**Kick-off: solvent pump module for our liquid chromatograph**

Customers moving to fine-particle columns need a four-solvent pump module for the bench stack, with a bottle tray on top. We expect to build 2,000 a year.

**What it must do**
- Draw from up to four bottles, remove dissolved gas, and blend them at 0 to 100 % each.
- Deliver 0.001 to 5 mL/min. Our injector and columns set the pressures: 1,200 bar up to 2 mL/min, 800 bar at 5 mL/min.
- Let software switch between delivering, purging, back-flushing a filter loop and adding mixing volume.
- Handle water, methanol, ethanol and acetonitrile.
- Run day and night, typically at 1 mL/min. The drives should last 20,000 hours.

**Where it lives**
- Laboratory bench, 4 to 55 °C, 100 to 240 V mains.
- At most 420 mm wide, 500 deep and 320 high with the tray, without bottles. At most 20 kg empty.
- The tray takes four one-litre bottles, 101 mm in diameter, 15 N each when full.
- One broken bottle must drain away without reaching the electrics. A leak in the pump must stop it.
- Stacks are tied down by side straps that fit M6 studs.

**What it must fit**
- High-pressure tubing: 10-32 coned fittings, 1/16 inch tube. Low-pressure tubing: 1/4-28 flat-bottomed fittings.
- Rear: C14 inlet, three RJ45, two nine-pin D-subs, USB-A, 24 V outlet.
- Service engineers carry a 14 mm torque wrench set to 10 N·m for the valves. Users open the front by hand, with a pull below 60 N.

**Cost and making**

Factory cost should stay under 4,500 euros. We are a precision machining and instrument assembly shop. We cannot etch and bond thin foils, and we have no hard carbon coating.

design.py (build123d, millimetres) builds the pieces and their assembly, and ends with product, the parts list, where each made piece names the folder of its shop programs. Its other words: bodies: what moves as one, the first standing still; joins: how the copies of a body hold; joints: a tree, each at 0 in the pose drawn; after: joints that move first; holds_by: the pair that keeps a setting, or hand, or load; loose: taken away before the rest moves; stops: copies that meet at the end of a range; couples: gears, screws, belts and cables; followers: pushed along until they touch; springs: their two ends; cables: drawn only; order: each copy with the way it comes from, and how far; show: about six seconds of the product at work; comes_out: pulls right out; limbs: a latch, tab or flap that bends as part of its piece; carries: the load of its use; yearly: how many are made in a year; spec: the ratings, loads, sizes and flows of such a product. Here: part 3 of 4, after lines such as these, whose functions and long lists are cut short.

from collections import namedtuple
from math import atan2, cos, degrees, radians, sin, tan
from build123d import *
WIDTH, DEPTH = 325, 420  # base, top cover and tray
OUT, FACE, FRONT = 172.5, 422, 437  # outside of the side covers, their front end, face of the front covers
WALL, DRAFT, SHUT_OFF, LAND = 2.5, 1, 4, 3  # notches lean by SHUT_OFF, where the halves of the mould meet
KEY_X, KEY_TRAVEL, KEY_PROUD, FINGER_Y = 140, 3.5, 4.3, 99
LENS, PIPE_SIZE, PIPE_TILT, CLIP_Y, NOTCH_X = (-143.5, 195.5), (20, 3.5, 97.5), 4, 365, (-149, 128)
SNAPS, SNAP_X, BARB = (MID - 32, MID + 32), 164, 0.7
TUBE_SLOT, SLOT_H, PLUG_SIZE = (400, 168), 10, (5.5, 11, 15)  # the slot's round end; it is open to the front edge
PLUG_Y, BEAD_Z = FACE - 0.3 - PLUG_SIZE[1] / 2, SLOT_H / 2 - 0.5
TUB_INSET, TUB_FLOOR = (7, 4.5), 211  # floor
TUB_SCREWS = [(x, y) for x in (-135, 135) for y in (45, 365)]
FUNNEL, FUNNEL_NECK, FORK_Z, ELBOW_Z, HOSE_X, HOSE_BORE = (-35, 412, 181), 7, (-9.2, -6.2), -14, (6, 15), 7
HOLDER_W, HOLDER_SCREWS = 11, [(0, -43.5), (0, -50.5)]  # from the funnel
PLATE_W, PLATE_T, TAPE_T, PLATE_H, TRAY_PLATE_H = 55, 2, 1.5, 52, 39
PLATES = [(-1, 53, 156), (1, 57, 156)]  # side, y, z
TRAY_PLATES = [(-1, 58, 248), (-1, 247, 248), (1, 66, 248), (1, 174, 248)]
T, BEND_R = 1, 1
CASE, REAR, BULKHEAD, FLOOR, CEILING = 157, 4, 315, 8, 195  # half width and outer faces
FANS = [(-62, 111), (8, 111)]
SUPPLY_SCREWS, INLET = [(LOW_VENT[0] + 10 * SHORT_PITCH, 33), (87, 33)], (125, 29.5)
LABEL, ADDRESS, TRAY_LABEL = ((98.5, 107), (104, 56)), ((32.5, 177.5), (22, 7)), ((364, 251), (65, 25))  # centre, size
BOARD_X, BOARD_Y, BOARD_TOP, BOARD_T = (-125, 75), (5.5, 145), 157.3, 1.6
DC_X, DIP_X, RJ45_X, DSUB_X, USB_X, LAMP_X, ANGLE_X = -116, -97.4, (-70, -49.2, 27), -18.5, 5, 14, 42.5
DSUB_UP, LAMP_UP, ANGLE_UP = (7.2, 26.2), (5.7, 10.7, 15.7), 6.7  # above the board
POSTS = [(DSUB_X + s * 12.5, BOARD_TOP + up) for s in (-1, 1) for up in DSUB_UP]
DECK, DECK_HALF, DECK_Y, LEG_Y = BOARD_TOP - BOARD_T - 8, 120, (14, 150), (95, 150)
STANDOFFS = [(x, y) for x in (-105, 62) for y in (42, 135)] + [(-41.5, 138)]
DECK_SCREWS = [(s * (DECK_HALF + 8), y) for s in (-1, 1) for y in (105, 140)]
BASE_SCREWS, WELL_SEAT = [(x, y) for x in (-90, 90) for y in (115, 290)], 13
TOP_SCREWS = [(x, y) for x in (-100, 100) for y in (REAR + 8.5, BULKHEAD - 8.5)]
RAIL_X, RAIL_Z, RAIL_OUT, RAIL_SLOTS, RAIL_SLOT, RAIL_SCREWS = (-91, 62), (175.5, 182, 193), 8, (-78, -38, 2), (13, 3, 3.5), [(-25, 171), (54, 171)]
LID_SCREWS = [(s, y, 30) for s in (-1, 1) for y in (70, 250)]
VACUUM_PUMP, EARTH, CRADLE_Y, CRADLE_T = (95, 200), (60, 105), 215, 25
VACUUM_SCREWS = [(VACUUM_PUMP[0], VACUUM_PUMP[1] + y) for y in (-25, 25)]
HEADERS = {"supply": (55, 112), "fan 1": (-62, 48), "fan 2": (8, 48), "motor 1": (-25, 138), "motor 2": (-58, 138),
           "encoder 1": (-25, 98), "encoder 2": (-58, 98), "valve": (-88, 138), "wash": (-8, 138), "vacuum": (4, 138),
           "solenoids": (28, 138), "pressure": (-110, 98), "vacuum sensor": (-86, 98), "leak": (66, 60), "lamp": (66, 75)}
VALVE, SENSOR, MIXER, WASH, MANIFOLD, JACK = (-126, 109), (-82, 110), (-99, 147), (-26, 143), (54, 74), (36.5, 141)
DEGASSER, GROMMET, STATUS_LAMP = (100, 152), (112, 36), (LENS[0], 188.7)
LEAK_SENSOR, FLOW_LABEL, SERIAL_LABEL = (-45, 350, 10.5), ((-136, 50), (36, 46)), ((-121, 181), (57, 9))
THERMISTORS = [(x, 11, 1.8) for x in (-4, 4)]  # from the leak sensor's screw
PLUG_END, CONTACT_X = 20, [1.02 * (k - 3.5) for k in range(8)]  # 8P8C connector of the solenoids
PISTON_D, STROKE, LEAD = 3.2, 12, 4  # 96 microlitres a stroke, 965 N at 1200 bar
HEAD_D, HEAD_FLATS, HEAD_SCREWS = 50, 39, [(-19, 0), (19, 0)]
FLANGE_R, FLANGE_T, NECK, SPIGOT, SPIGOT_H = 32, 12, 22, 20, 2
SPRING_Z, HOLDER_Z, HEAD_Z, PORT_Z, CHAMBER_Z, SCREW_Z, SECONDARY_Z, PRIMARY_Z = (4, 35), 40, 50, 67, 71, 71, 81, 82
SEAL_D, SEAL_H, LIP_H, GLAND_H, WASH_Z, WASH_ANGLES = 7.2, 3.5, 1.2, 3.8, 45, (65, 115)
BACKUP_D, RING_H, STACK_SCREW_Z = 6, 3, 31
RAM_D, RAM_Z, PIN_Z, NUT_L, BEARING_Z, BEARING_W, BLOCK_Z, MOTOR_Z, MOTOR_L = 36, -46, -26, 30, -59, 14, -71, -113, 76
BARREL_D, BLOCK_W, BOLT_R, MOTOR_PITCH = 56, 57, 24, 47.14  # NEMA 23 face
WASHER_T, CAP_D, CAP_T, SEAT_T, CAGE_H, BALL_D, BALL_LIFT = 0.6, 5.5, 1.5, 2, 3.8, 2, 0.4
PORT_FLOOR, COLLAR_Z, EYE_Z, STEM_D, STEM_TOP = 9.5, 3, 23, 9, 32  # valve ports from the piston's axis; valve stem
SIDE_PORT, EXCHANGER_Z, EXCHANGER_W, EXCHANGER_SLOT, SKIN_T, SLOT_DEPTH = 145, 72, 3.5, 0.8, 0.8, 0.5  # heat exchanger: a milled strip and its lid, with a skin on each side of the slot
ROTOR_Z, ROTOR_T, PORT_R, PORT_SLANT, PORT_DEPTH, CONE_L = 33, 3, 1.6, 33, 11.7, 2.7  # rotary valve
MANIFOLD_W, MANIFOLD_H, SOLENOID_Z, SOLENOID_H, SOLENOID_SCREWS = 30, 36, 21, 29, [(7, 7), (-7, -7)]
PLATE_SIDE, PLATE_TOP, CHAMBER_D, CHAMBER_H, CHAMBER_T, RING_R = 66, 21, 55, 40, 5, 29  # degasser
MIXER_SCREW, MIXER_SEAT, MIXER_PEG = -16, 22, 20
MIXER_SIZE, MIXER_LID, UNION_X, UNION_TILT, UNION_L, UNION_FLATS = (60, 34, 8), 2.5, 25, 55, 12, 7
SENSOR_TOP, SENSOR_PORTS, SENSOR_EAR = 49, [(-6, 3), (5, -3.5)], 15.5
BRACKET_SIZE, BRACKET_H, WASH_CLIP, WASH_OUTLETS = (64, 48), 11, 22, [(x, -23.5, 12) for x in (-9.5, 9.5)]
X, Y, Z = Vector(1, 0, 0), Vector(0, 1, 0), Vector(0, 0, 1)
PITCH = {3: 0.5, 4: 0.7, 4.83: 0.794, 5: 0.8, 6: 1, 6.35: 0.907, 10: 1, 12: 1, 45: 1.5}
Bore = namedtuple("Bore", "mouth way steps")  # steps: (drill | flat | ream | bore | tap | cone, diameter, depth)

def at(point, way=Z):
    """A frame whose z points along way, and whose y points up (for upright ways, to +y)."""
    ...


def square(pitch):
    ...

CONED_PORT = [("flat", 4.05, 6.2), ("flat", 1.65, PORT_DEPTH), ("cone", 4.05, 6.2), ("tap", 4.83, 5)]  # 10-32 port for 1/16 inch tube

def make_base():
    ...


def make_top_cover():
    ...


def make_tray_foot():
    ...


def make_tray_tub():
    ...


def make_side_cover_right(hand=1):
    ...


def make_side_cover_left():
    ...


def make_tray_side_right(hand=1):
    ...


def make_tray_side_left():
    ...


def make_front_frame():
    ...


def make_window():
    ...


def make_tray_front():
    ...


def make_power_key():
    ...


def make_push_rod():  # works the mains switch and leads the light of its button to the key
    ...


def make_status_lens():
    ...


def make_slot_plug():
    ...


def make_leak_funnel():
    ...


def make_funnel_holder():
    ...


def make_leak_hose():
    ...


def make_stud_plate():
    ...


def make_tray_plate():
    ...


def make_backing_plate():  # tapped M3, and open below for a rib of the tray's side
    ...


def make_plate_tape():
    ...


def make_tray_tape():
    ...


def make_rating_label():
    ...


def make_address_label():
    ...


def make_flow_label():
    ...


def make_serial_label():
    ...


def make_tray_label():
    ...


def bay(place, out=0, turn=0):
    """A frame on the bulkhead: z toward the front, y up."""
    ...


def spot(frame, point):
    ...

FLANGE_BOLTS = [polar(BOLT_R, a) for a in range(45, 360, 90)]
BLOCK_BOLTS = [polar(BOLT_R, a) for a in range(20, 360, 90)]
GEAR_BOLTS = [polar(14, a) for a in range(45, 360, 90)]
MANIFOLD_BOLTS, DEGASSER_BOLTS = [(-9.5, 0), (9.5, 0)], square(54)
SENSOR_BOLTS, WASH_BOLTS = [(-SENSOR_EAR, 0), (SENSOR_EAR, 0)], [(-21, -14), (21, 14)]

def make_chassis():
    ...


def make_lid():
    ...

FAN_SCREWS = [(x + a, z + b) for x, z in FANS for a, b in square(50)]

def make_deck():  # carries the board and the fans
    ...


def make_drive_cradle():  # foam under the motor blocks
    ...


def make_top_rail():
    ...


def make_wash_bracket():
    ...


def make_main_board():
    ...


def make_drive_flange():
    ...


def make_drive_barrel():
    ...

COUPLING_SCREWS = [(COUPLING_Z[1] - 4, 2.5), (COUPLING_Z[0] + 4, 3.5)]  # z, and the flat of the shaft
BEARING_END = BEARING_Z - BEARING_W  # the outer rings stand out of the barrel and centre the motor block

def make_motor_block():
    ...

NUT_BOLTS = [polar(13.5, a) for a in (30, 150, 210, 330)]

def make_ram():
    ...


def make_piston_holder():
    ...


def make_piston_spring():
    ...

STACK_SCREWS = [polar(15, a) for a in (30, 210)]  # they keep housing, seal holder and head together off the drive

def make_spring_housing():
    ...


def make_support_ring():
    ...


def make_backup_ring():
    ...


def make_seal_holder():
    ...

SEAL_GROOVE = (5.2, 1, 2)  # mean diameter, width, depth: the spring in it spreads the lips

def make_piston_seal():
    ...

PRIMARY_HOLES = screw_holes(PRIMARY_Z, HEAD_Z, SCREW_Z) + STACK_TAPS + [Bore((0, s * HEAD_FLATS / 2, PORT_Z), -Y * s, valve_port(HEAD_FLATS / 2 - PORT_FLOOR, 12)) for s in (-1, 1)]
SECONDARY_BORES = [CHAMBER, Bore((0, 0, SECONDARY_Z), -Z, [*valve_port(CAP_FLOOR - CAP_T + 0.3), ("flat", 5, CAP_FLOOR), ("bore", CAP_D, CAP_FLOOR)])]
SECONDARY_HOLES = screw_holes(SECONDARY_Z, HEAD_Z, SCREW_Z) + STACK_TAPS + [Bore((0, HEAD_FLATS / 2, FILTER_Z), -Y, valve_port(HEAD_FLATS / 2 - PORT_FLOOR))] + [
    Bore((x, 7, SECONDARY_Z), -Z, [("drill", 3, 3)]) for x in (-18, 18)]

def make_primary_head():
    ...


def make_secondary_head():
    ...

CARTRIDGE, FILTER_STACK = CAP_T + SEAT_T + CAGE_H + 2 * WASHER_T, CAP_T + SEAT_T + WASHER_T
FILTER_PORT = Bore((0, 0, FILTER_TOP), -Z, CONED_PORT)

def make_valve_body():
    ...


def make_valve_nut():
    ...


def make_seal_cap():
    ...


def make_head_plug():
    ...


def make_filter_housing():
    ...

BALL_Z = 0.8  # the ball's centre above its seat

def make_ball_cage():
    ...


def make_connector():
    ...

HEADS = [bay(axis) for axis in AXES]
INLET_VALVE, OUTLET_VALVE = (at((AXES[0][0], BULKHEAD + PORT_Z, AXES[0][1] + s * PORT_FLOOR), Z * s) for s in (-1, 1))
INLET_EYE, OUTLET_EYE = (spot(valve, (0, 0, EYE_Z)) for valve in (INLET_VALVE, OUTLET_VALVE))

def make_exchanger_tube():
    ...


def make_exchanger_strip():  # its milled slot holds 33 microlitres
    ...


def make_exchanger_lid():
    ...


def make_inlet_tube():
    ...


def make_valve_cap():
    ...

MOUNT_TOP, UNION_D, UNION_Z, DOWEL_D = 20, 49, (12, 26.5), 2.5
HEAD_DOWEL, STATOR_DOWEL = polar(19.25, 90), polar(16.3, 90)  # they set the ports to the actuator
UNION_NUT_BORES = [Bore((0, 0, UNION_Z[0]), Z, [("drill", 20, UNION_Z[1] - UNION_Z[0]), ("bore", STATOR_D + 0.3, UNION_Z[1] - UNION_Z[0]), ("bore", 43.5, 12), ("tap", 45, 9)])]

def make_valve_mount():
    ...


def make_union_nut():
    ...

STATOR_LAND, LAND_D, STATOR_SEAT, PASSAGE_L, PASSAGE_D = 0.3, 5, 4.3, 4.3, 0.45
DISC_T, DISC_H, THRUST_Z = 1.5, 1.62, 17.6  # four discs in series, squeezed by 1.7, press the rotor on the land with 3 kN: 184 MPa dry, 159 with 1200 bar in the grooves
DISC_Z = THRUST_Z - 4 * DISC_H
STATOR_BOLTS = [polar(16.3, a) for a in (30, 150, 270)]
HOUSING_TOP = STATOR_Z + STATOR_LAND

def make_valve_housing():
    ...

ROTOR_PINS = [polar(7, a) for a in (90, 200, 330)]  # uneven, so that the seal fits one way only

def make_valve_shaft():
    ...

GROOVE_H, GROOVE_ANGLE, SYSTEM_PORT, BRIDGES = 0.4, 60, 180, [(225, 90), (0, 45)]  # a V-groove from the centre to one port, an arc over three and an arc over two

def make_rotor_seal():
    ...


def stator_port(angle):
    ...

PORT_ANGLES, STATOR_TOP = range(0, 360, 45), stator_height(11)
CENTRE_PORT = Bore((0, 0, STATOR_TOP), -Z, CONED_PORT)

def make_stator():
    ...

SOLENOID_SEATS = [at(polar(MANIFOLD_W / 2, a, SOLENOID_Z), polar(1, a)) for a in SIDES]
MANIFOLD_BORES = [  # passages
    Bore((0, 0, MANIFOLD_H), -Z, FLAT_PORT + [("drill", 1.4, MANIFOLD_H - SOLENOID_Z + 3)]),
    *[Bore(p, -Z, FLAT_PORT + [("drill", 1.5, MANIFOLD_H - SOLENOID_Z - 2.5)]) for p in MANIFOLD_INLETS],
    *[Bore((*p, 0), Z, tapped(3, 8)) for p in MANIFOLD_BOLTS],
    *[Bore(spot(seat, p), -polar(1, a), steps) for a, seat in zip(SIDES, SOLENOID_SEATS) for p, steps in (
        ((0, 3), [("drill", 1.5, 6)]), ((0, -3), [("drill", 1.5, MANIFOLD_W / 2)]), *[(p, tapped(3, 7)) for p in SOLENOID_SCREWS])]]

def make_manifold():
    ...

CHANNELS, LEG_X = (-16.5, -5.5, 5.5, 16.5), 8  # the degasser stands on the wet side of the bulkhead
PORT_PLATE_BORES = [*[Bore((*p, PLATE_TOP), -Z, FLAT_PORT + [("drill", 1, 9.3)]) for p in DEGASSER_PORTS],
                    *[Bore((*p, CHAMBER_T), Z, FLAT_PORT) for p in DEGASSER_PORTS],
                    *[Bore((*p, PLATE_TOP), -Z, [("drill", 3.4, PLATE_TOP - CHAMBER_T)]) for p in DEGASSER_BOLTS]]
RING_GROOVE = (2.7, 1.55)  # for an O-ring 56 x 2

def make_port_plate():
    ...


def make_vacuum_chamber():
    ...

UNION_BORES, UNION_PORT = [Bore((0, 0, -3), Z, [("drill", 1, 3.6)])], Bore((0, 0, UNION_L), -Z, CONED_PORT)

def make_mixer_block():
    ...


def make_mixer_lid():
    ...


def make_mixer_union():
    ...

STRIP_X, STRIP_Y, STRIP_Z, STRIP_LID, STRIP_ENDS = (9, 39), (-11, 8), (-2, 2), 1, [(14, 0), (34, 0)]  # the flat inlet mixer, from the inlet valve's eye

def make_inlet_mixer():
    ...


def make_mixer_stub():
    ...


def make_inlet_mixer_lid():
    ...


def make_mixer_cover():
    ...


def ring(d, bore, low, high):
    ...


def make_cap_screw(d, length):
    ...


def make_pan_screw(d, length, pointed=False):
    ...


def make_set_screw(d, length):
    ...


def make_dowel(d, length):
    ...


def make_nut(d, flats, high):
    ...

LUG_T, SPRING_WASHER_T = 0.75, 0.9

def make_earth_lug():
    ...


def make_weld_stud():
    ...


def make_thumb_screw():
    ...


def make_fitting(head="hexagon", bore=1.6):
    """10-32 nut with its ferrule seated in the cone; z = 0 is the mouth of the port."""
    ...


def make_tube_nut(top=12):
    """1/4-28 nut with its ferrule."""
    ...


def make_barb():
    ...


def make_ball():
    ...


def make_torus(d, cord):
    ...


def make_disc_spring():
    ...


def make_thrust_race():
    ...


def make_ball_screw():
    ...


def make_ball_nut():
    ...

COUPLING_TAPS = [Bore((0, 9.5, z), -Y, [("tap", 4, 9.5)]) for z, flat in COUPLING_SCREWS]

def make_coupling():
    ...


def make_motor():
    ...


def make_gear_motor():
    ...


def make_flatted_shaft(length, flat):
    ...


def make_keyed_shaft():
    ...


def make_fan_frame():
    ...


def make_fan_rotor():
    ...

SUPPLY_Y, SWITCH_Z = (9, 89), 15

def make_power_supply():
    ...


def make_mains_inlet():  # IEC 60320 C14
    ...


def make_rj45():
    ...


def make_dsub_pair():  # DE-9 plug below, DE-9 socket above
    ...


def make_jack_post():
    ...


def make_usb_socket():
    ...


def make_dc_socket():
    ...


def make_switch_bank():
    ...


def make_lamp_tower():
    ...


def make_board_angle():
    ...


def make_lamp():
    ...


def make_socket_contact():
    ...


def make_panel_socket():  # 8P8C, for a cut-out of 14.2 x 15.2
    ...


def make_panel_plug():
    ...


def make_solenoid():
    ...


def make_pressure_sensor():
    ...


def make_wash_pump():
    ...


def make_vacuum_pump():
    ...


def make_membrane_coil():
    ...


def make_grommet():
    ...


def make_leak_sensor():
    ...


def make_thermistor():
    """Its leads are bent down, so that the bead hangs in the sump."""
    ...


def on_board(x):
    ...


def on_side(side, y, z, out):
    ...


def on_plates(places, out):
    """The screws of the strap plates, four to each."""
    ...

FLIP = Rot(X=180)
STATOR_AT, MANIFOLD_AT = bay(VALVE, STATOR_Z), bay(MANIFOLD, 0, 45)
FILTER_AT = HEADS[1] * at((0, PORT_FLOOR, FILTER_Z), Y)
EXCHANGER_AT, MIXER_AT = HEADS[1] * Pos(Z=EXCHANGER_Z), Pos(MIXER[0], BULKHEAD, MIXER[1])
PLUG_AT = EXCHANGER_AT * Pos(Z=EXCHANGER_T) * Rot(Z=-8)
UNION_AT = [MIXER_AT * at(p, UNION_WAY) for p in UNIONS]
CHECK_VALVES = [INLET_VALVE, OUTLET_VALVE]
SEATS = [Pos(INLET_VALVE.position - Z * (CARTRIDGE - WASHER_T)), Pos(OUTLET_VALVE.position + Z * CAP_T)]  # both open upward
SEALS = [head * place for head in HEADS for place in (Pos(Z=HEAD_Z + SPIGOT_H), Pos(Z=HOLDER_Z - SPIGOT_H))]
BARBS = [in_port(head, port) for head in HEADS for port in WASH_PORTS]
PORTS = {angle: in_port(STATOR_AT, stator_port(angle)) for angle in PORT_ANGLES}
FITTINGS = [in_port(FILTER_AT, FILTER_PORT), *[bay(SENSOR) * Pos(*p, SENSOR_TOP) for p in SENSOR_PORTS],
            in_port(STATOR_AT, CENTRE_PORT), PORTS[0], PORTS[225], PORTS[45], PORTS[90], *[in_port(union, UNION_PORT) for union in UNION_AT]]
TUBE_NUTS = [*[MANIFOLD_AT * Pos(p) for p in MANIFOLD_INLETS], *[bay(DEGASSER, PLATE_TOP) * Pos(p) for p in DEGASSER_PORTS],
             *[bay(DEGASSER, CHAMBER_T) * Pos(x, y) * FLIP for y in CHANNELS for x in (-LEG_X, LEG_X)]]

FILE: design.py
FAN_AT = [at((x, DECK_Y[0] + T, z), Y) for x, z in FANS]
LENS_AT = at((LENS[0], DEPTH - WALL - 0.3, LENS[1]), (0, cos(radians(PIPE_TILT)), sin(radians(PIPE_TILT))))

if __name__ == "__main__":
    m3x5, m3x8, m3x16, tapping = make_pan_screw(3, 5), make_pan_screw(3, 8), make_pan_screw(3, 16), make_pan_screw(2.9, 9.5, True)
    m3x10, washer, stud, fitting, tube_nut = make_cap_screw(3, 10), ring(4.9, 1.2, 0, WASHER_T), make_weld_stud(), make_fitting(), make_tube_nut()

    def copies(piece, places):
        return [place * piece for place in places]

    def on_heads(points, z, turn=Location()):
        return [head * Pos(p) * Pos(Z=z) * turn for head in HEADS for p in points]

    assembly = Compound(children=[
        Location() * make_chassis(),  # Chassis-1
        Location() * make_lid(),  # Lid-1
        Location() * make_deck(),  # Deck-1
        Location() * make_base(),  # Base-1
        Location() * make_top_cover(),  # Top cover-1
        Location() * make_side_cover_right(),  # Right side cover-1
        Location() * make_side_cover_left(),  # Left side cover-1
        Location() * make_front_frame(),  # Front frame-1
        Location() * make_window(),  # Window-1
        Location() * make_tray_foot(),  # Tray foot-1
        Location() * make_tray_tub(),  # Tray tub-1
        Location() * make_tray_side_right(),  # Right tray side-1
        Location() * make_tray_side_left(),  # Left tray side-1
        Location() * make_tray_front(),  # Tray front-1
        Location() * make_power_key(),  # Power key-1
        Location() * make_push_rod(),  # Push rod-1
        LENS_AT * make_status_lens(),  # Status lens-1
        bay(STATUS_LAMP) * make_lamp(),  # Status lamp-1
        *copies(make_slot_plug(), [Pos(s * (OUT - WALL / 2), PLUG_Y, TUBE_SLOT[1]) for s in (-1, 1)]),  # Slot plug
        Pos(FUNNEL) * make_leak_funnel(),  # Leak funnel-1
        Pos(FUNNEL) * make_funnel_holder(),  # Funnel holder-1
        Location() * make_leak_hose(),  # Leak hose-1
        Pos(LEAK_SENSOR) * make_leak_sensor(),  # Leak sensor-1
        *copies(make_thermistor(), [Pos(LEAK_SENSOR) * Pos(p) for p in THERMISTORS]),  # Leak thermistor
        Pos(LEAK_SENSOR) * Pos(Z=3.5) * tapping,  # Leak sensor screw-1
        Location() * make_top_rail(),  # Top rail-1
        *copies(m3x5, [bay(p, T) for p in RAIL_SCREWS]),  # Rail screw
        bay(JACK) * make_panel_socket(),  # Solenoid socket-1
        *copies(make_socket_contact(), [bay(JACK) * Pos(X=x) for x in CONTACT_X]),  # Socket contact
        bay(JACK) * make_panel_plug(),  # Solenoid plug-1
        bay(FLOW_LABEL[0]) * make_flow_label(),  # Flow label-1
        bay(SERIAL_LABEL[0]) * make_serial_label(),  # Serial label-1
        *copies(make_plate_tape(), [on_side(*p, 0) for p in PLATES]),  # Plate tape
        *copies(make_stud_plate(), [on_side(*p, TAPE_T) for p in PLATES]),  # Stud plate
        *copies(make_tray_tape(), [on_side(*p, 0) for p in TRAY_PLATES]),  # Tray tape
        *copies(make_tray_plate(), [on_side(*p, TAPE_T) for p in TRAY_PLATES]),  # Tray plate
        *copies(stud, [on_side(*p, TAPE_T + PLATE_T) for p in PLATES + TRAY_PLATES]),  # Stud
        *copies(make_backing_plate(), [on_side(*p, -WALL - PLATE_T) for p in TRAY_PLATES]),  # Backing plate
        *copies(ring(6, 3.2, 0, OUT - CASE - T + TAPE_T), on_plates(PLATES, CASE + T - OUT)),  # Stud plate spacer
        *copies(ring(6, 3.2, 0, WALL + TAPE_T), on_plates(TRAY_PLATES, -WALL)),  # Tray plate spacer
        *copies(make_pan_screw(3, 20), on_plates(PLATES, TAPE_T + PLATE_T)),  # Stud plate screw
        *copies(m3x8, on_plates(TRAY_PLATES, TAPE_T + PLATE_T)),  # Tray plate screw
        at((LABEL[0][0], REAR, LABEL[0][1]), -Y) * make_rating_label(),  # Rating label-1
        at((ADDRESS[0][0], REAR, ADDRESS[0][1]), -Y) * make_address_label(),  # Address label-1
        on_side(1, *TRAY_LABEL[0], 0) * make_tray_label(),  # Tray label-1
        *copies(m3x5, [at((*p, FLOOR - WALL), -Z) for p in BASE_SCREWS]),  # Base screw
        *copies(m3x8, [at((*p, CEILING + T + WALL)) for p in TOP_SCREWS]),  # Top screw
        *copies(m3x5, [at((s * (CASE + T), y, z), X * s) for s, y, z in LID_SCREWS]),  # Lid screw
        *copies(m3x5, [at((*p, FLOOR + 2 * T)) for p in DECK_SCREWS]),  # Deck screw
        *copies(tapping, [at((*p, TUB_FLOOR - WALL), -Z) for p in TUB_SCREWS]),  # Tray screw
        *copies(tapping, [Pos(FUNNEL[0] + x, FUNNEL[1] + y, CEILING + T) for x, y in HOLDER_SCREWS]),  # Funnel screw
        *copies(make_cap_screw(4, 8), [at((x, REAR, z), -Y) for x, z in SUPPLY_SCREWS + [(ANGLE_X, BOARD_TOP + ANGLE_UP)]]),  # Rear screw
        Location() * make_power_supply(),  # Power supply-1
        at((INLET[0], REAR, INLET[1]), -Y) * make_mains_inlet(),  # Mains inlet-1
        at((KEY_X, FINGER_Y - 1.88, SWITCH_Z), -Y) * ring(6, 0, 0, 12),  # Switch button-1
        at((*EARTH, FLOOR), -Z) * make_pan_screw(4, 8),  # Earth screw-1
        Pos(*EARTH, FLOOR + T) * make_earth_lug(),  # Earth lug-1
        Pos(*EARTH, FLOOR + T + LUG_T) * ring(7.6, 4.1, 0, SPRING_WASHER_T),  # Earth washer-1
        Pos(*EARTH, FLOOR + T + LUG_T + SPRING_WASHER_T) * make_nut(4, 7, 3.2),  # Earth nut-1
        *copies(make_fan_frame(), FAN_AT),  # Fan frame
        *copies(make_fan_rotor(), FAN_AT),  # Fan rotor
        *copies(make_pan_screw(4.8, 9.5, True), [at((x, DECK_Y[0], z), -Y) for x, z in FAN_SCREWS]),  # Fan screw
        *copies(ring(4.2, 3, 0, 8), [Pos(*p, DECK) for p in STANDOFFS]),  # Standoff
        Pos(Z=BOARD_TOP - BOARD_T) * make_main_board(),  # Main board-1
        *copies(m3x5, [Pos(*p, BOARD_TOP) for p in STANDOFFS]),  # Board screw
        *copies(make_rj45(), map(on_board, RJ45_X)),  # Network socket
        on_board(DSUB_X) * make_dsub_pair(),  # D-sub pair-1
        *copies(make_jack_post(), [at((x, REAR, z), -Y) for x, z in POSTS]),  # Jack post
        on_board(USB_X) * make_usb_socket(),  # USB socket-1
        on_board(DC_X) * make_dc_socket(),  # DC socket-1
        on_board(DIP_X) * make_switch_bank(),  # Switch bank-1
        on_board(LAMP_X) * make_lamp_tower(),  # Lamp tower-1
        on_board(ANGLE_X) * make_board_angle(),  # Board angle-1
        bay(GROMMET) * make_grommet(),  # Grommet-1
        at((0, CRADLE_Y + CRADLE_T, 0), -Y) * make_drive_cradle(),  # Drive cradle-1
        HEADS[0] * make_drive_flange(),  # Drive flange-1
        *copies(make_cap_screw(4, 16), on_heads(FLANGE_BOLTS, FLANGE_T - 4.5)),  # Flange screw
        *copies(make_drive_barrel(), HEADS),  # Drive barrel
        *copies(make_motor_block(), HEADS),  # Motor block

        *copies(make_cap_screw(4, 40), on_heads(BLOCK_BOLTS, MOTOR_Z + 10, FLIP)),  # Block screw
        *copies(make_motor(), on_heads([(0, 0)], MOTOR_Z)),  # Motor
        *copies(make_flatted_shaft(21, 3.5), on_heads([(0, 0)], MOTOR_Z)),  # Motor shaft
        *copies(make_cap_screw(5, 12), on_heads(square(MOTOR_PITCH), MOTOR_Z - 5, FLIP)),  # Motor screw
        *copies(make_coupling(), HEADS),  # Coupling
        *copies(make_set_screw(4, 5), [head * at((0, flat + 5, z), Y) for head in HEADS for z, flat in COUPLING_SCREWS]),  # Coupling screw
        *copies(ring(22, 17, BEARING_END, BEARING_Z), HEADS),  # Bearing outer ring
        *copies(ring(12.5, 8, BEARING_END, BEARING_Z), HEADS),  # Bearing inner ring
        *copies(make_nut(8, 13, 4), on_heads([(0, 0)], BEARING_END - 4)),  # Lock nut
        *copies(make_ball_screw(), HEADS),  # Ball screw
        *copies(make_ball_nut(), HEADS),  # Ball nut
        *copies(make_ram(), HEADS),  # Ram
        *copies(make_cap_screw(4, 12), on_heads(NUT_BOLTS, RAM_Z - 5, FLIP)),  # Ram screw
        *copies(make_dowel(5, 16), [head * at((0, RAM_D / 2 - 7, PIN_Z), Y) for head in HEADS]),  # Guide pin
        *copies(make_piston_holder(), HEADS),  # Piston holder
        *copies(make_dowel(PISTON_D, CHAMBER_Z - STROKE - 5), on_heads([(0, 0)], 4)),  # Piston
        *copies(make_piston_spring(), on_heads([(0, 0)], SPRING_Z[0])),  # Piston spring
        *copies(make_spring_housing(), HEADS),  # Spring housing
        *copies(make_support_ring(), on_heads([(0, 0)], SPRING_Z[1])),  # Support ring
        *copies(make_seal_holder(), HEADS),  # Seal holder
        *copies(make_backup_ring(), on_heads([(0, 0)], HEAD_Z + SPIGOT_H - RING_H)),  # Backup ring
        *copies(make_cap_screw(3, 25), on_heads(STACK_SCREWS, STACK_SCREW_Z, FLIP)),  # Stack screw
        *copies(make_piston_seal(), SEALS),  # Piston seal
        *copies(make_torus(*SEAL_GROOVE[:2]), [place * Pos(Z=SEAL_H - 0.8) for place in SEALS]),  # Seal energiser
        *copies(make_barb(), BARBS),  # Wash barb
        HEADS[0] * make_primary_head(),  # Primary head-1
        HEADS[1] * make_secondary_head(),  # Secondary head-1
        *copies(make_cap_screw(5, 70), on_heads(HEAD_SCREWS, SCREW_Z)),  # Head screw
        *copies(make_valve_body(), CHECK_VALVES),  # Check valve body
        *copies(make_valve_nut(), CHECK_VALVES),  # Check valve nut
        *copies(ring(4.95, 1.2, 0, SEAT_T), SEATS),  # Valve seat
        *copies(make_ball(), [seat * Pos(Z=SEAT_T + BALL_Z) for seat in SEATS]),  # Valve ball
        *copies(make_ball_cage(), [seat * Pos(Z=SEAT_T + WASHER_T) for seat in SEATS]),  # Ball cage
        *copies(washer, [valve * Pos(Z=z - WASHER_T) for z in (CARTRIDGE, EYE_Z - 2) for valve in CHECK_VALVES]),  # Gold washer
        *copies(ring(4.9, 3, 0, WASHER_T), [seat * Pos(Z=SEAT_T) for seat in SEATS + [FILTER_AT * Pos(Z=CAP_T)]]),  # Gold ring
        *copies(make_seal_cap(), CHECK_VALVES + [FILTER_AT, EXCHANGER_AT * FLIP]),  # Seal cap
        *copies(make_connector(), [at(INLET_EYE, X) * Rot(Z=180), at(OUTLET_EYE, -X)]),  # Connector
        INLET_VALVE * Pos(Z=EYE_Z + 10.4) * make_thumb_screw(),  # Inlet screw-1
        OUTLET_VALVE * Pos(Z=EYE_Z + 10.4) * make_set_screw(6, 8),  # Outlet screw-1
        OUTLET_VALVE * Pos(Z=STEM_TOP - 4) * make_valve_cap(),  # Valve cap-1
        Location() * make_exchanger_tube(),  # Heat exchanger tube-1
        EXCHANGER_AT * make_exchanger_strip(),  # Heat exchanger strip-1
        EXCHANGER_AT * Pos(Z=SKIN_T + SLOT_DEPTH) * make_exchanger_lid(),  # Heat exchanger lid-1
        Pos(INLET_EYE) * make_inlet_mixer(),  # Inlet mixer-1
        Pos(INLET_EYE + Z * (STRIP_Z[0] - STRIP_LID)) * make_inlet_mixer_lid(),  # Inlet mixer lid-1
        at(INLET_EYE, X) * make_mixer_stub(),  # Mixer stub-1
        Location() * make_inlet_tube(),  # Inlet mixer tube-1
        PLUG_AT * make_head_plug(),  # Head plug-1
        FILTER_AT * make_filter_housing(),  # Filter housing-1
        FILTER_AT * ring(4.95, 0, CAP_T, CAP_T + SEAT_T),  # Filter frit-1
        bay(VALVE, -T) * make_gear_motor(),  # Valve motor-1
        bay(VALVE, -T) * make_keyed_shaft(),  # Valve motor shaft-1
        bay(VALVE) * make_valve_mount(),  # Valve mount-1
        *copies(m3x10, [bay(VALVE, 4) * Pos(p) for p in GEAR_BOLTS]),  # Mount screw
        bay(VALVE) * make_valve_housing(),  # Valve housing-1
        bay(VALVE) * make_union_nut(),  # Union nut-1
        *copies(make_dowel(DOWEL_D, 6), [bay(VALVE, MOUNT_TOP - 4) * Pos(HEAD_DOWEL), bay(VALVE, HOUSING_TOP - 4) * Pos(STATOR_DOWEL)]),  # Valve dowel
        *copies(make_disc_spring(), [bay(VALVE, DISC_Z + k * DISC_H) * Rot(X=turn) for k, turn in ((0, 0), (2, 180), (2, 0), (4, 180))]),  # Disc spring
        bay(VALVE, THRUST_Z) * ring(26, 13, 0, 2.7),  # Thrust housing washer-1
        bay(VALVE, THRUST_Z) * make_thrust_race(),  # Thrust shaft washer-1
        bay(VALVE) * make_valve_shaft(),  # Valve shaft-1
        *copies(make_dowel(3, 6), [bay(VALVE, ROTOR_Z - 4) * Pos(p) for p in ROTOR_PINS]),  # Rotor pin
        bay(VALVE, ROTOR_Z) * make_rotor_seal(),  # Rotor seal-1
        STATOR_AT * make_stator(),  # Stator-1
        *copies(m3x10, [STATOR_AT * Pos(p + Z * STATOR_SEAT) for p in STATOR_BOLTS]),  # Stator screw
        *copies(fitting, FITTINGS),  # Fitting
        PORTS[270] * make_fitting(bore=0),  # Blank nut-1
        PORTS[135] * make_fitting("knurled", 0),  # Port plug-1
        PORTS[315] * make_fitting("knurled"),  # Waste fitting-1
        PORTS[SYSTEM_PORT] * make_fitting("knurled"),  # Outlet fitting-1
        bay(SENSOR) * make_pressure_sensor(),  # Pressure sensor-1
        *copies(m3x5, [bay(SENSOR, 3) * Pos(p) for p in SENSOR_BOLTS]),  # Sensor screw
        MIXER_AT * make_mixer_block(),  # Mixer block-1
        MIXER_AT * Pos(Z=-MIXER_SIZE[2] / 2 - MIXER_LID) * make_mixer_lid(),  # Mixer lid-1
        *copies(make_mixer_union(), UNION_AT),  # Mixer union
        MIXER_AT * make_mixer_cover(),  # Mixer cover-1
        bay(MIXER, MIXER_SEAT) * Pos(Y=MIXER_SCREW) * make_cap_screw(3, 25),  # Mixer screw-1
        *copies(ring(6, 3.2, 0, BRACKET_H - T), [bay(WASH) * Pos(p) for p in WASH_BOLTS]),  # Wash spacer
        bay(WASH) * make_wash_bracket(),  # Wash bracket-1
        bay(WASH, BRACKET_H) * make_wash_pump(),  # Wash pump-1
        *copies(m3x16, [bay(WASH, BRACKET_H) * Pos(p) for p in WASH_BOLTS]),  # Wash screw
        MANIFOLD_AT * make_manifold(),  # Manifold-1
        *copies(m3x8, [MANIFOLD_AT * Pos(*p, -T) * FLIP for p in MANIFOLD_BOLTS]),  # Manifold screw
        *copies(make_solenoid(), [MANIFOLD_AT * seat for seat in SOLENOID_SEATS]),  # Solenoid valve
        *copies(make_cap_screw(3, 35), [MANIFOLD_AT * seat * Pos(*p, SOLENOID_H) for seat in SOLENOID_SEATS for p in SOLENOID_SCREWS]),  # Solenoid screw
        *copies(tube_nut, TUBE_NUTS),  # Tube nut
        MANIFOLD_AT * Pos(Z=MANIFOLD_H) * make_tube_nut(24),  # Long tube nut-1
        bay(DEGASSER) * make_port_plate(),  # Port plate-1
        *copies(make_membrane_coil(), [bay(DEGASSER, CHAMBER_T) * Pos(0, y) for y in CHANNELS]),  # Membrane coil
        bay(DEGASSER, CHAMBER_T + RING_GROOVE[1] / 2) * make_torus(2 * RING_R, 2),  # Chamber O-ring-1
        bay(DEGASSER, CHAMBER_T) * FLIP * make_vacuum_chamber(),  # Vacuum chamber-1
        *copies(make_pan_screw(3, 25), [bay(DEGASSER, PLATE_TOP) * Pos(p) for p in DEGASSER_BOLTS]),  # Degasser screw
        Pos(*VACUUM_PUMP, FLOOR + T) * make_vacuum_pump(),  # Vacuum pump-1
        *copies(m3x5, [at((*p, FLOOR), -Z) for p in VACUUM_SCREWS]),  # Vacuum pump screw
    ])


# ---------------------------------------------------------------- product
def made(material, finish, *names, **more):
    return {name: {"folder": name.lower().replace(" ", "_"), "material": material, "finish": finish, **more} for name in names}


def bought(what, *names, **more):
    return {name: {"bought": what, **more} for name in names}


def thread(male, d, low, high, pitch=None):
    return {"male": male, "d": d, "pitch": pitch or PITCH[d], "from": [0, 0, low], "to": [0, 0, high]}


def threads(bores):
    return [{"male": False, "d": d, "pitch": PITCH[d], "from": Vector(mouth), "to": Vector(mouth) + way * depth}
            for mouth, way, steps in bores for kind, d, depth in steps if kind == "tap"]


def each(name, last, first=1):
    return [f"{name}-{k}" for k in range(first, last + 1)]


def put(names, way=None, travel=60, **more):
    return {"put": [names] if isinstance(names, str) else names, **({"from": way, "travel": travel} if way else {}), **more}


def group(name, *steps, way=None, travel=100, **more):
    return [{"group": name, "steps": list(steps)}, put("@" + name, way, travel, **more)]


def axis(frame):
    return spot(frame, Z) - frame.position


def screw_in(name, frames, first=1):
    return [put(f"{name}-{k}", axis(frame), 14) for k, frame in enumerate(frames, first)]


def drive_steps(k):
    def four(name):
        return each(name, 4 * k, 4 * k - 3)
    return group(
        f"drive {k}", put(f"Drive barrel-{k}"), put([f"Bearing outer ring-{k}", f"Bearing inner ring-{k}"], -Y, 20),
        *group(f"ram {k}", put([f"Ball screw-{k}", f"Ball nut-{k}"]), put(f"Ram-{k}", Y, 45), put(four("Ram screw"), -Y, 45), way=Y, travel=90),
        put(f"Guide pin-{k}", Z, 20), put(f"Lock nut-{k}", -Y, 20), put(f"Motor block-{k}", -Y, 25), put(four("Block screw"), -Y, 45),
        put(f"Coupling-{k}", -Y, 40), put([f"Motor-{k}", f"Motor shaft-{k}"], -Y, 25), put(four("Motor screw"), -Y, 70),
        put(each("Coupling screw", 2 * k, 2 * k - 1), Z, 30), path=[-Y * 16, Z * 200])


def check_valve(k):
    """The cartridge goes in through the nose; the outlet valve's the other way round."""
    way = Z if k == 1 else -Z
    stack = [f"Valve seat-{k}", f"Gold ring-{k}", f"Valve ball-{k}", f"Ball cage-{k}"][::int(way.Z)]
    return group(f"check valve {k}", put(f"Check valve body-{k}"), *[put(name, way, 12) for name in (f"Gold washer-{k}", *stack, f"Seal cap-{k}")],
                 put(f"Gold washer-{2 + k}", -way, 15), put(f"Check valve nut-{k}", -way, 32), way=-way, travel=15)


def head_steps(k):
    def seal(n, way):
        return group(f"seal {n}", put(f"Piston seal-{n}"), put(f"Seal energiser-{n}", Y, 5), way=way, travel=10)
    return [*seal(2 * k - 1, -Y),
            *group(f"holder {k}", put(f"Seal holder-{k}"), put(f"Backup ring-{k}", Y, 5), *seal(2 * k, -Y), *screw_in("Wash barb", BARBS[2 * k - 2:2 * k], 2 * k - 1), way=-Y, travel=10),
            *group(f"support {k}", put(f"Spring housing-{k}"), *group(f"piston {k}", put(f"Piston holder-{k}"), put(f"Piston-{k}", Y, 15), way=Y, travel=45),
                   put(f"Piston spring-{k}", Y, 60), put(f"Support ring-{k}", Y, 30), way=-Y, travel=25),
            put(each("Stack screw", 2 * k, 2 * k - 1), -Y, 50)]


def stud_steps(plate, tape, places, first_stud, hands=(-1, 1)):
    return [step for k, (side, y, z) in enumerate(places, 1) if side in hands for step in (
        put(each(f"{plate} spacer", 4 * k, 4 * k - 3), X * side, 20),
        *group(f"{plate} {k}", put(f"{plate}-{k}"), put(f"Stud-{first_stud + k - 1}", X * side, 5), put(f"{tape}-{k}", -X * side, 5), way=X * side, travel=10),
        put(each(f"{plate} screw", 4 * k, 4 * k - 3), X * side, 25))]


def tray_side_steps(name, hand):
    """The backing plates go in from inside, before the tub closes the tray."""
    return group(f"{name} tray side", put(f"{name} tray side-1"),
                 *[put(f"Backing plate-{k}", -X * hand, 20) for k, place in enumerate(TRAY_PLATES, 1) if place[0] == hand],
                 *stud_steps("Tray plate", "Tray tape", TRAY_PLATES, 3, (hand,)), way=-Y, travel=25)


def cable(d, finish, *through):
    return {"d": d, "finish": finish, "through": [[*(body or ["frame"]), Vector(point), Vector(way)] for point, way, *body in through]}


def tubing(d, finish, a, b, *between, depth=(-9, -9), clear=(10, 10)):
    """From inside one fitting to inside another."""
    return cable(d, finish, (spot(a, Z * depth[0]), axis(a)), (spot(a, Z * clear[0]), axis(a)), *between, (spot(b, Z * clear[1]), -axis(b)), (spot(b, Z * depth[1]), -axis(b)))


def lead(header, *through, d=3, pin=0):
    """A lead of several cores to its header on the board, or one wire to a pin, counted from the header's middle."""
    x, y = HEADERS[header][0] + 2.5 * pin, HEADERS[header][1]
    return cable(d, "black plastic", *through, ((x, y, BOARD_TOP + 16), -Z), ((x, y, BOARD_TOP + 3), -Z))


def over_edge(x):
    return [((x, 160, 150), Z), ((x, 152, 182), -Y)]


def solenoid_wire(k, s):
    """From the back of a solenoid, behind its neighbour and up to the plug."""
    start, aside = spot(MANIFOLD_AT * SOLENOID_SEATS[k], (2 * s, -11, 22)), 2 * k - 3 + s / 2
    rising = [((start.X, BULKHEAD + 4 + k % 2, z), Z) for z in (start.Z + 6, 107)[:1 + (start.Z < MANIFOLD[1])]]
    return cable(1, BLACK, (start, -Y), *rising, ((56 + aside, BULKHEAD + 10, 122), (0, 0.5, 1)), ((50 + aside / 2, BULKHEAD + 31, 140 + aside), (-1, 0.2, 0.5)),
                 (spot(bay(JACK), (aside, 1.5, PLUG_END)), -Y))


WHITE, STEEL, BLACK, CLEAR = "#e6e4e6 plastic", "stainless steel", "black plastic", "#e8ecec plastic"
SUPPLY = "power supply 100-240 V to 24 V 180 W, earthed case with C14 inlet, mains fuse inside and latching mains switch with a green lamp in its button"
BALL_SCREW = "ball screw and slim nut 10 x 4, thread 55 long, 4.1 kN"
MOTOR = "NEMA stepper motor 23, 56 x 76, shaft 8, 1.9 N m, with encoder"
GEAR_MOTOR = "valve gearmotor 24 V 24 W, diameter 36, 3 N m at 60 rpm, keyed shaft, with absolute SSI encoder"
FAN = "axial fan 60 x 60 x 25, 24 V, 38 m3/h"
A2 = {"material": "stainless steel 304", "finish": STEEL}
NUT_THREAD = [thread(True, 4.83, -4.8, 3)]
SOCKETS = [*each("Network socket", 3), "D-sub pair-1", "USB socket-1", "DC socket-1", "Switch bank-1", "Lamp tower-1", "Board angle-1"]
TRAY = ["Tray foot-1", "Tray tub-1", "Right tray side-1", "Left tray side-1", "Tray front-1", "Tray label-1", *each("Tray screw", 4), *each("Tray tape", 4), *each("Tray plate", 4), *each("Stud", 6, 3),
        *each("Backing plate", 4), *each("Tray plate spacer", 16), *each("Tray plate screw", 16)]
EXCHANGER = ["Connector-2", *[f"Heat exchanger {name}-1" for name in ("tube", "strip", "lid")]]
LATCHES = [(f"{side} snap {k}", s, z) for side, s in (("left", -1), ("right", 1)) for k, z in enumerate(SNAPS, 1)]
TURNS = 360 * STROKE / LEAD
WASH_TUBES = [bay(WASH, BRACKET_H) * at(p, -Y) for p in WASH_OUTLETS]
JACK_UNIT, LEAK_UNIT = "snap-in modular panel socket 8P8C with its plug", "leak sensor, two NTC thermistors in a screw-down holder"

product = {
    "name": "Quaternary UHPLC pump module with solvent tray",
    "yearly": 2000,
    "pieces": {
        **made("PC-ABS V0", WHITE, "Top cover", "Right side cover", "Left side cover", "Front frame", "Right tray side", "Left tray side", "Tray front", "Power key"),
        **made("PP-GF30", WHITE, "Base", "Tray foot"),  # the pans that catch solvent
        **made("PP", WHITE, "Tray tub", "Vacuum chamber"),
        **made("PP", BLACK, "Leak funnel", "Funnel holder", "Mixer cover"),
        **made("rubber EPDM", "black rubber", "Valve cap"),
        **made("PC", "#12151c plastic", "Window"),
        **made("PC", "#f5b800 plastic", "Status lens"),
        **made("PC", "#30d040 plastic", "Push rod"),
        **made("TPE", "#ddd6bf plastic", "Slot plug"),
        **made("stainless steel 304", STEEL, "Chassis", "Lid", "Deck", "Wash bracket", "Top rail"),
        **made("mild steel S235", "grey zinc steel", "Stud plate", "Tray plate", "Backing plate"),
        **made("foam", "black foam", "Plate tape", "Tray tape", "Drive cradle"),
        **made("PET", "white plastic", "Rating label", "Address label", "Flow label", "Serial label"),
        **made("PET", "#8c8c9c plastic", "Tray label"),
        **made("FR4", "green", "Main board"),
        **made("aluminium 6061-T6", "black anodised aluminium", "Drive flange"),
        **made("aluminium 6061-T6", "black anodised aluminium", "Valve mount", threads=[thread(True, 45, 11, MOUNT_TOP - 1)]),
        **made("aluminium 6061-T6", "black anodised aluminium", "Union nut", threads=threads(UNION_NUT_BORES)),
        **made("aluminium 6061-T6", "grey anodised aluminium", "Drive barrel"),
        **made("aluminium 6061-T6", "aluminium", "Motor block"),
        **made("stainless steel 303", STEEL, "Ram", "Piston holder", "Spring housing", "Valve shaft", "Valve housing"),
        **made("stainless steel 304", STEEL, "Piston spring"),
        **made("stainless steel 316", STEEL, "Seal holder", "Ball cage", "Connector", "Mixer lid", "Inlet mixer", "Inlet mixer lid", "Mixer stub", "Mixer block"),
        **made("stainless steel 316", STEEL, "Heat exchanger strip", "Heat exchanger lid", "Heat exchanger tube"),
        **made("stainless steel 316", "gold", "Seal cap"),
        **made("stainless steel 316", STEEL, "Inlet mixer tube", flexible=True),  # a formed capillary whose end springs into its port
        # heads, valve bodies and nuts, plug, filter housing and stator are of cold-drawn bar
        **made("stainless steel 316", STEEL, "Primary head", threads=threads(PRIMARY_HOLES)),
        **made("stainless steel 316", STEEL, "Secondary head", threads=threads(SECONDARY_BORES + SECONDARY_HOLES)),
        **made("stainless steel 316", STEEL, "Check valve body"),
        **made("stainless steel 316", STEEL, "Check valve nut", threads=[thread(True, 12, COLLAR_Z + 0.6, 9)]),
        **made("stainless steel 316", STEEL, "Head plug", threads=[thread(True, 10, 1.1, 5.4)]),
        **made("stainless steel 316", STEEL, "Filter housing", threads=[thread(True, 10, 2.6, 9), *threads([FILTER_PORT])]),
        **made("stainless steel 316", STEEL, "Stator", threads=threads([CENTRE_PORT, *map(stator_port, PORT_ANGLES)])),
        **made("stainless steel 316", STEEL, "Mixer union", threads=threads([UNION_PORT])),
        **made("HDPE", "#e8d98a plastic", "Piston seal"),  # ultra-high-molecular-weight grade
        **made("PEEK", BLACK, "Rotor seal"),
        **made("PEEK", "#c9b48c plastic", "Backup ring", "Support ring"),
        **made("PEEK", "#c9b48c plastic", "Manifold", threads=threads(MANIFOLD_BORES)),
        **made("PEEK", "#c9b48c plastic", "Port plate", threads=threads(PORT_PLATE_BORES)),
        **bought("ISO7045 M3x5", "Base screw", "Lid screw", "Deck screw", "Board screw", "Sensor screw", "Vacuum pump screw", "Rail screw"),
        **bought("ISO7045 M3x8", "Top screw", "Manifold screw", "Tray plate screw"),
        **bought("ISO7045 M3x20", "Stud plate screw"),
        **bought("ISO7045 M3x16", "Wash screw"),
        **bought("ISO7045 M3x25", "Degasser screw"),
        **bought("ISO7045 M4x8", "Earth screw"),
        **bought("ISO4762 M4x8", "Rear screw", **A2),
        **bought("ISO4032 M4", "Earth nut"),
        **bought("spring lock washer M4, DIN 127 B, 4.1 x 7.6 x 0.9", "Earth washer", material="zinc steel", finish="zinc steel", grams=0.2),
        **bought("bare crimp ring terminal M4, 1.5 mm2", "Earth lug", material="copper", finish="tin", grams=0.6),
        **bought("aluminium round spacer M3 x 10, plain, outside 6", "Wash spacer", material="aluminium", finish="plain aluminium", grams=0.55),
        **bought("aluminium round spacer M3 x 16, plain, outside 6", "Stud plate spacer", material="aluminium", finish="plain aluminium", grams=0.87),
        **bought("aluminium round spacer M3 x 4, plain, outside 6", "Tray plate spacer", material="aluminium", finish="plain aluminium", grams=0.22),
        **bought("TAPPING 2.9x9.5", "Tray screw"),
        **bought("TAPPING 2.9x9.5", "Leak sensor screw", "Funnel screw", **A2),
        **bought("TAPPING 4.8x9.5", "Fan screw"),
        **bought("ISO4762 M3x10", "Mount screw", **A2),
        **bought("ISO4762 M3x10", "Stator screw", material="stainless steel 316", finish=STEEL),  # class A4-80, 1.5 kN each
        **bought("ISO4762 M3x35", "Solenoid screw"),
        **bought("ISO4762 M4x12", "Ram screw"),
        **bought("ISO4762 M4x16", "Flange screw"),
        **bought("ISO4762 M4x40", "Block screw"),
        **bought("ISO4762 M5x12", "Motor screw"),
        **bought("ISO4762 M5x70", "Head screw", material="stainless steel 316", finish=STEEL),  # class A4-80: 2.4 kN each at 1200 bar, proof load 8.5 kN
        **bought("ISO4762 M3x25", "Stack screw", "Mixer screw", **A2),
        **bought("ISO4026 M6x8", "Outlet screw", material="stainless steel 316", finish=STEEL),
        **bought("ISO4035 M8x1", "Lock nut"),
        **bought("hardened dowel pin 5 m6 x 16, steel, ISO 8734", "Guide pin", material="bearing steel 100Cr6", finish="ground steel", grams=2.4),
        **bought("ISO2338 3x6", "Rotor pin", **A2),
        **bought("ISO2338 2.5x6", "Valve dowel", **A2),
        **bought("STANDOFF M3x8", "Standoff"),
        **bought("ORING 56x2", "Chamber O-ring", material="rubber FKM"),
        **bought("snap-in panel LED 3 mm, yellow, for a 4.5 hole", "Status lamp", material="PA6", finish="#f5b800 plastic", grams=0.3),
        **bought(JACK_UNIT, "Solenoid socket", material="PBT-GF30", finish=BLACK, grams=4),
        **bought(JACK_UNIT, "Socket contact", material="phosphor bronze", finish="gold", grams=0.03),
        **bought(JACK_UNIT, "Solenoid plug", material="PC", finish="clear", grams=1.5),
        **bought("corrugated hose, 7 inside and 10 outside", "Leak hose", material="PP", finish=CLEAR, grams=5, flexible=True),
        **bought("weld stud M6 x 12, ISO 13918 PT, steel 4.8", "Stud", material="mild steel S235", finish="zinc steel", grams=2.3),
        **bought("knurled plastic screw M6 x 8", "Inlet screw", material="PEEK", finish=BLACK, grams=1, threads=[thread(True, 6, -8, 0)]),
        **bought("cable grommet, bore 12, for 1 mm sheet", "Grommet", material="rubber", finish="black rubber", grams=0.8),
        **bought(SUPPLY, "Power supply", material="steel", finish="zinc steel", grams=850, threads=threads([Bore((x, REAR + T, z), Y, [("tap", 4, 9)]) for x, z in SUPPLY_SCREWS])),
        **bought(SUPPLY, "Mains inlet", material="PA6-GF30 V0", finish=BLACK, grams=5),
        **bought(SUPPLY, "Switch button", material="PC V0", finish="#30d040 plastic", grams=0.5),
        **bought(FAN, "Fan frame", material="pbt, glass-filled", finish=BLACK, grams=38),
        **bought(FAN, "Fan rotor", material="pbt, glass-filled", finish="dark grey plastic", grams=26),
        **bought("RJ45 board socket, shielded", "Network socket", material="brass", finish="nickel", inside=BLACK, grams=5),
        **bought("D-sub 9 dual-port board connector, plug and socket", "D-sub pair", material="steel", finish="nickel", inside=BLACK, grams=22,
                 threads=[{**thread(False, 2.84, 0, 0, 0.635), "from": [x, up, -1], "to": [x, up, -7]} for x in (-12.5, 12.5) for up in DSUB_UP]),
        **bought("D-sub jack post 4-40", "Jack post", material="brass", finish="nickel", grams=1, threads=[thread(True, 2.84, -5.5, 0, 0.635)]),
        **bought("USB-A board socket, upright", "USB socket", material="brass", finish="nickel", inside=BLACK, grams=3),
        **bought("DC barrel board socket 5.5 x 2.1, 24 V", "DC socket", material="PBT-GF30", finish=BLACK, grams=2),
        **bought("piano DIP switch, 8 ways", "Switch bank", material="PBT-GF30", finish="white plastic", grams=2),
        **bought("board indicator, three 3 mm LEDs", "Lamp tower", material="PA6", finish=BLACK, grams=1),
        **bought("right-angle solder terminal M4", "Board angle", material="brass", finish="tin", grams=3, threads=threads([Bore((0, ANGLE_UP, -T), -Z, [("tap", 4, 8)])])),
        **bought(MOTOR, "Motor", material="laminated steel", finish="black paint", grams=1100),
        **bought(MOTOR, "Motor shaft", material="stainless steel 303", finish="ground steel", grams=10),
        **bought("beam coupling 19 x 25, bores 6 and 8", "Coupling", material="aluminium", finish="aluminium", grams=14, threads=threads(COUPLING_TAPS)),
        **bought("ISO4026 M4x5", "Coupling screw"),
        **bought("angular contact ball bearing pair 708, 8 x 22 x 14", "Bearing outer ring", "Bearing inner ring", material="bearing steel 100Cr6", finish="ground steel"),
        **bought(BALL_SCREW, "Ball screw", material="bearing steel", finish="bright steel", grams=42, threads=[thread(True, 10, BEARING_Z, -4, LEAD), thread(True, 8, BEARING_END - 6, BEARING_END + 2, 1)]),
        **bought(BALL_SCREW, "Ball nut", material="bearing steel", finish="grey steel", grams=59, threads=[thread(False, 10, RAM_Z - 5, RAM_Z + NUT_L, LEAD)]),
        **bought("lapped zirconia plunger rod 3.2 x 54", "Piston", material="zirconia ceramic", finish="white", grams=2.5),
        **bought("canted-coil seal spring 5.2 x 1.2", "Seal energiser", material="stainless steel 316", finish=STEEL, grams=0.1),
        **bought("ruby ball 2", "Valve ball", material="ruby", finish="#b01030 plastic", grams=0.02),
        **bought("lapped zirconia ball seat 5 x 2", "Valve seat", material="zirconia ceramic", finish="white", grams=0.2),
        **bought("gold sealing washer 4.9 x 1.2 x 0.6", "Gold washer", material="gold", finish="gold"),
        **bought("gold sealing washer 4.9 x 3 x 0.6", "Gold ring", material="gold", finish="gold"),
        **bought("porous sintered filter frit 5 x 2, 2 micron, in a solid rim", "Filter frit", material="stainless steel 316", finish=STEEL, grams=0.2),
        **bought("hose barb M3 for 1 mm tube", "Wash barb", material="stainless steel 316", finish=STEEL, grams=0.6, threads=[thread(True, 3, -4, 0)]),
        **bought("10-32 nut and ferrule for 1/16 inch tube", "Fitting", material="stainless steel 316", finish=STEEL, grams=2.4, threads=NUT_THREAD),
        **bought("10-32 blank nut", "Blank nut", material="stainless steel 316", finish=STEEL, grams=2.6, threads=NUT_THREAD),
        **bought("10-32 finger-tight plug for 1300 bar, steel with a plastic knob", "Port plug", material="stainless steel 316", finish="white plastic", grams=3, threads=NUT_THREAD),
        **bought("10-32 finger-tight fitting", "Waste fitting", material="PEEK", finish="#d2bf8a plastic", grams=1, threads=NUT_THREAD),
        **bought("10-32 finger-tight fitting for 1300 bar, steel with a plastic knob", "Outlet fitting", material="stainless steel 316", finish=BLACK, grams=3, threads=NUT_THREAD),
        **bought("1/4-28 nut and ferrule for 1/16 inch tube", "Tube nut", material="PEEK", finish="#d2bf8a plastic", grams=0.9, threads=[thread(True, 6.35, -5, 3)]),
        **bought("1/4-28 extra-long nut and ferrule for 1/16 inch tube", "Long tube nut", material="PEEK", finish="#d2bf8a plastic", grams=1.7, threads=[thread(True, 6.35, -5, 3)]),
        **bought(GEAR_MOTOR, "Valve motor", material="steel and zinc", finish="steel", grams=410, threads=threads([Bore(p, -Z, [("tap", 3, 7)]) for p in GEAR_BOLTS])),
        **bought(GEAR_MOTOR, "Valve motor shaft", material="steel C45", finish="steel", grams=11),
        **bought("disc spring 25 x 12.2 x 1.5, 2.05 high when free", "Disc spring", material="spring steel", finish="blackened steel", grams=4.4),
        **bought("axial ball bearing 12 x 26 x 9", "Thrust housing washer", "Thrust shaft washer", material="stainless steel 420", finish="ground steel", grams=11),
        **bought("flow-through pressure sensor 1400 bar, 350 ohm bridge", "Pressure sensor", material="stainless steel 316", finish=STEEL, grams=150,
                 threads=threads([Bore((*p, SENSOR_TOP), -Z, CONED_PORT) for p in SENSOR_PORTS])),
        **bought("peristaltic pump 24 V 3 W", "Wash pump", material="acetal (POM)", finish="white plastic", grams=90),
        **bought("inert solenoid valve for manifolds, normally closed, 24 V 3 W, with face seals", "Solenoid valve", material="PEEK", finish="nickel", grams=60),
        **bought("gas-permeable fluoropolymer tube coil, 0.48 ml, 1/16 inch ends", "Membrane coil", material="PFA", finish=CLEAR, grams=2),
        **bought("diaphragm vacuum pump 24 V 5 W with vacuum sensor", "Vacuum pump", material="aluminium", finish="dark grey plastic", grams=190,
                 threads=threads([Bore((0, y, 0), Z, [("tap", 3, 6)]) for y in (-25, 25)])),
        **bought(LEAK_UNIT, "Leak sensor", material="PP", finish=BLACK, grams=1),

        **bought(LEAK_UNIT, "Leak thermistor", material="epoxy", finish="#c8922a plastic", grams=0.1)},
    "bodies": {
        "frame": ["Chassis-1"], "tray": TRAY, "front cover": ["Front frame-1", "Window-1"], "key": ["Push rod-1", "Power key-1"], "button": ["Switch button-1"],
        "rotor": ["Valve shaft-1", "Rotor seal-1", *each("Rotor pin", 3), "Thrust shaft washer-1", "Valve motor shaft-1"],
        "outlet fitting": ["Outlet fitting-1"],
        **{f"{body} {k}": [copy for name, n in counts.items() for copy in each(name, n * k, n * k - n + 1)] for k in (1, 2) for body, counts in {
            "screw": {"Ball screw": 1, "Bearing inner ring": 1, "Lock nut": 1, "Coupling": 1, "Coupling screw": 2, "Motor shaft": 1},
            "ram": {"Ram": 1, "Ball nut": 1, "Ram screw": 4, "Guide pin": 1}, "piston": {"Piston holder": 1, "Piston": 1},
            "ball": {"Valve ball": 1}, "fan": {"Fan rotor": 1}}.items()}},
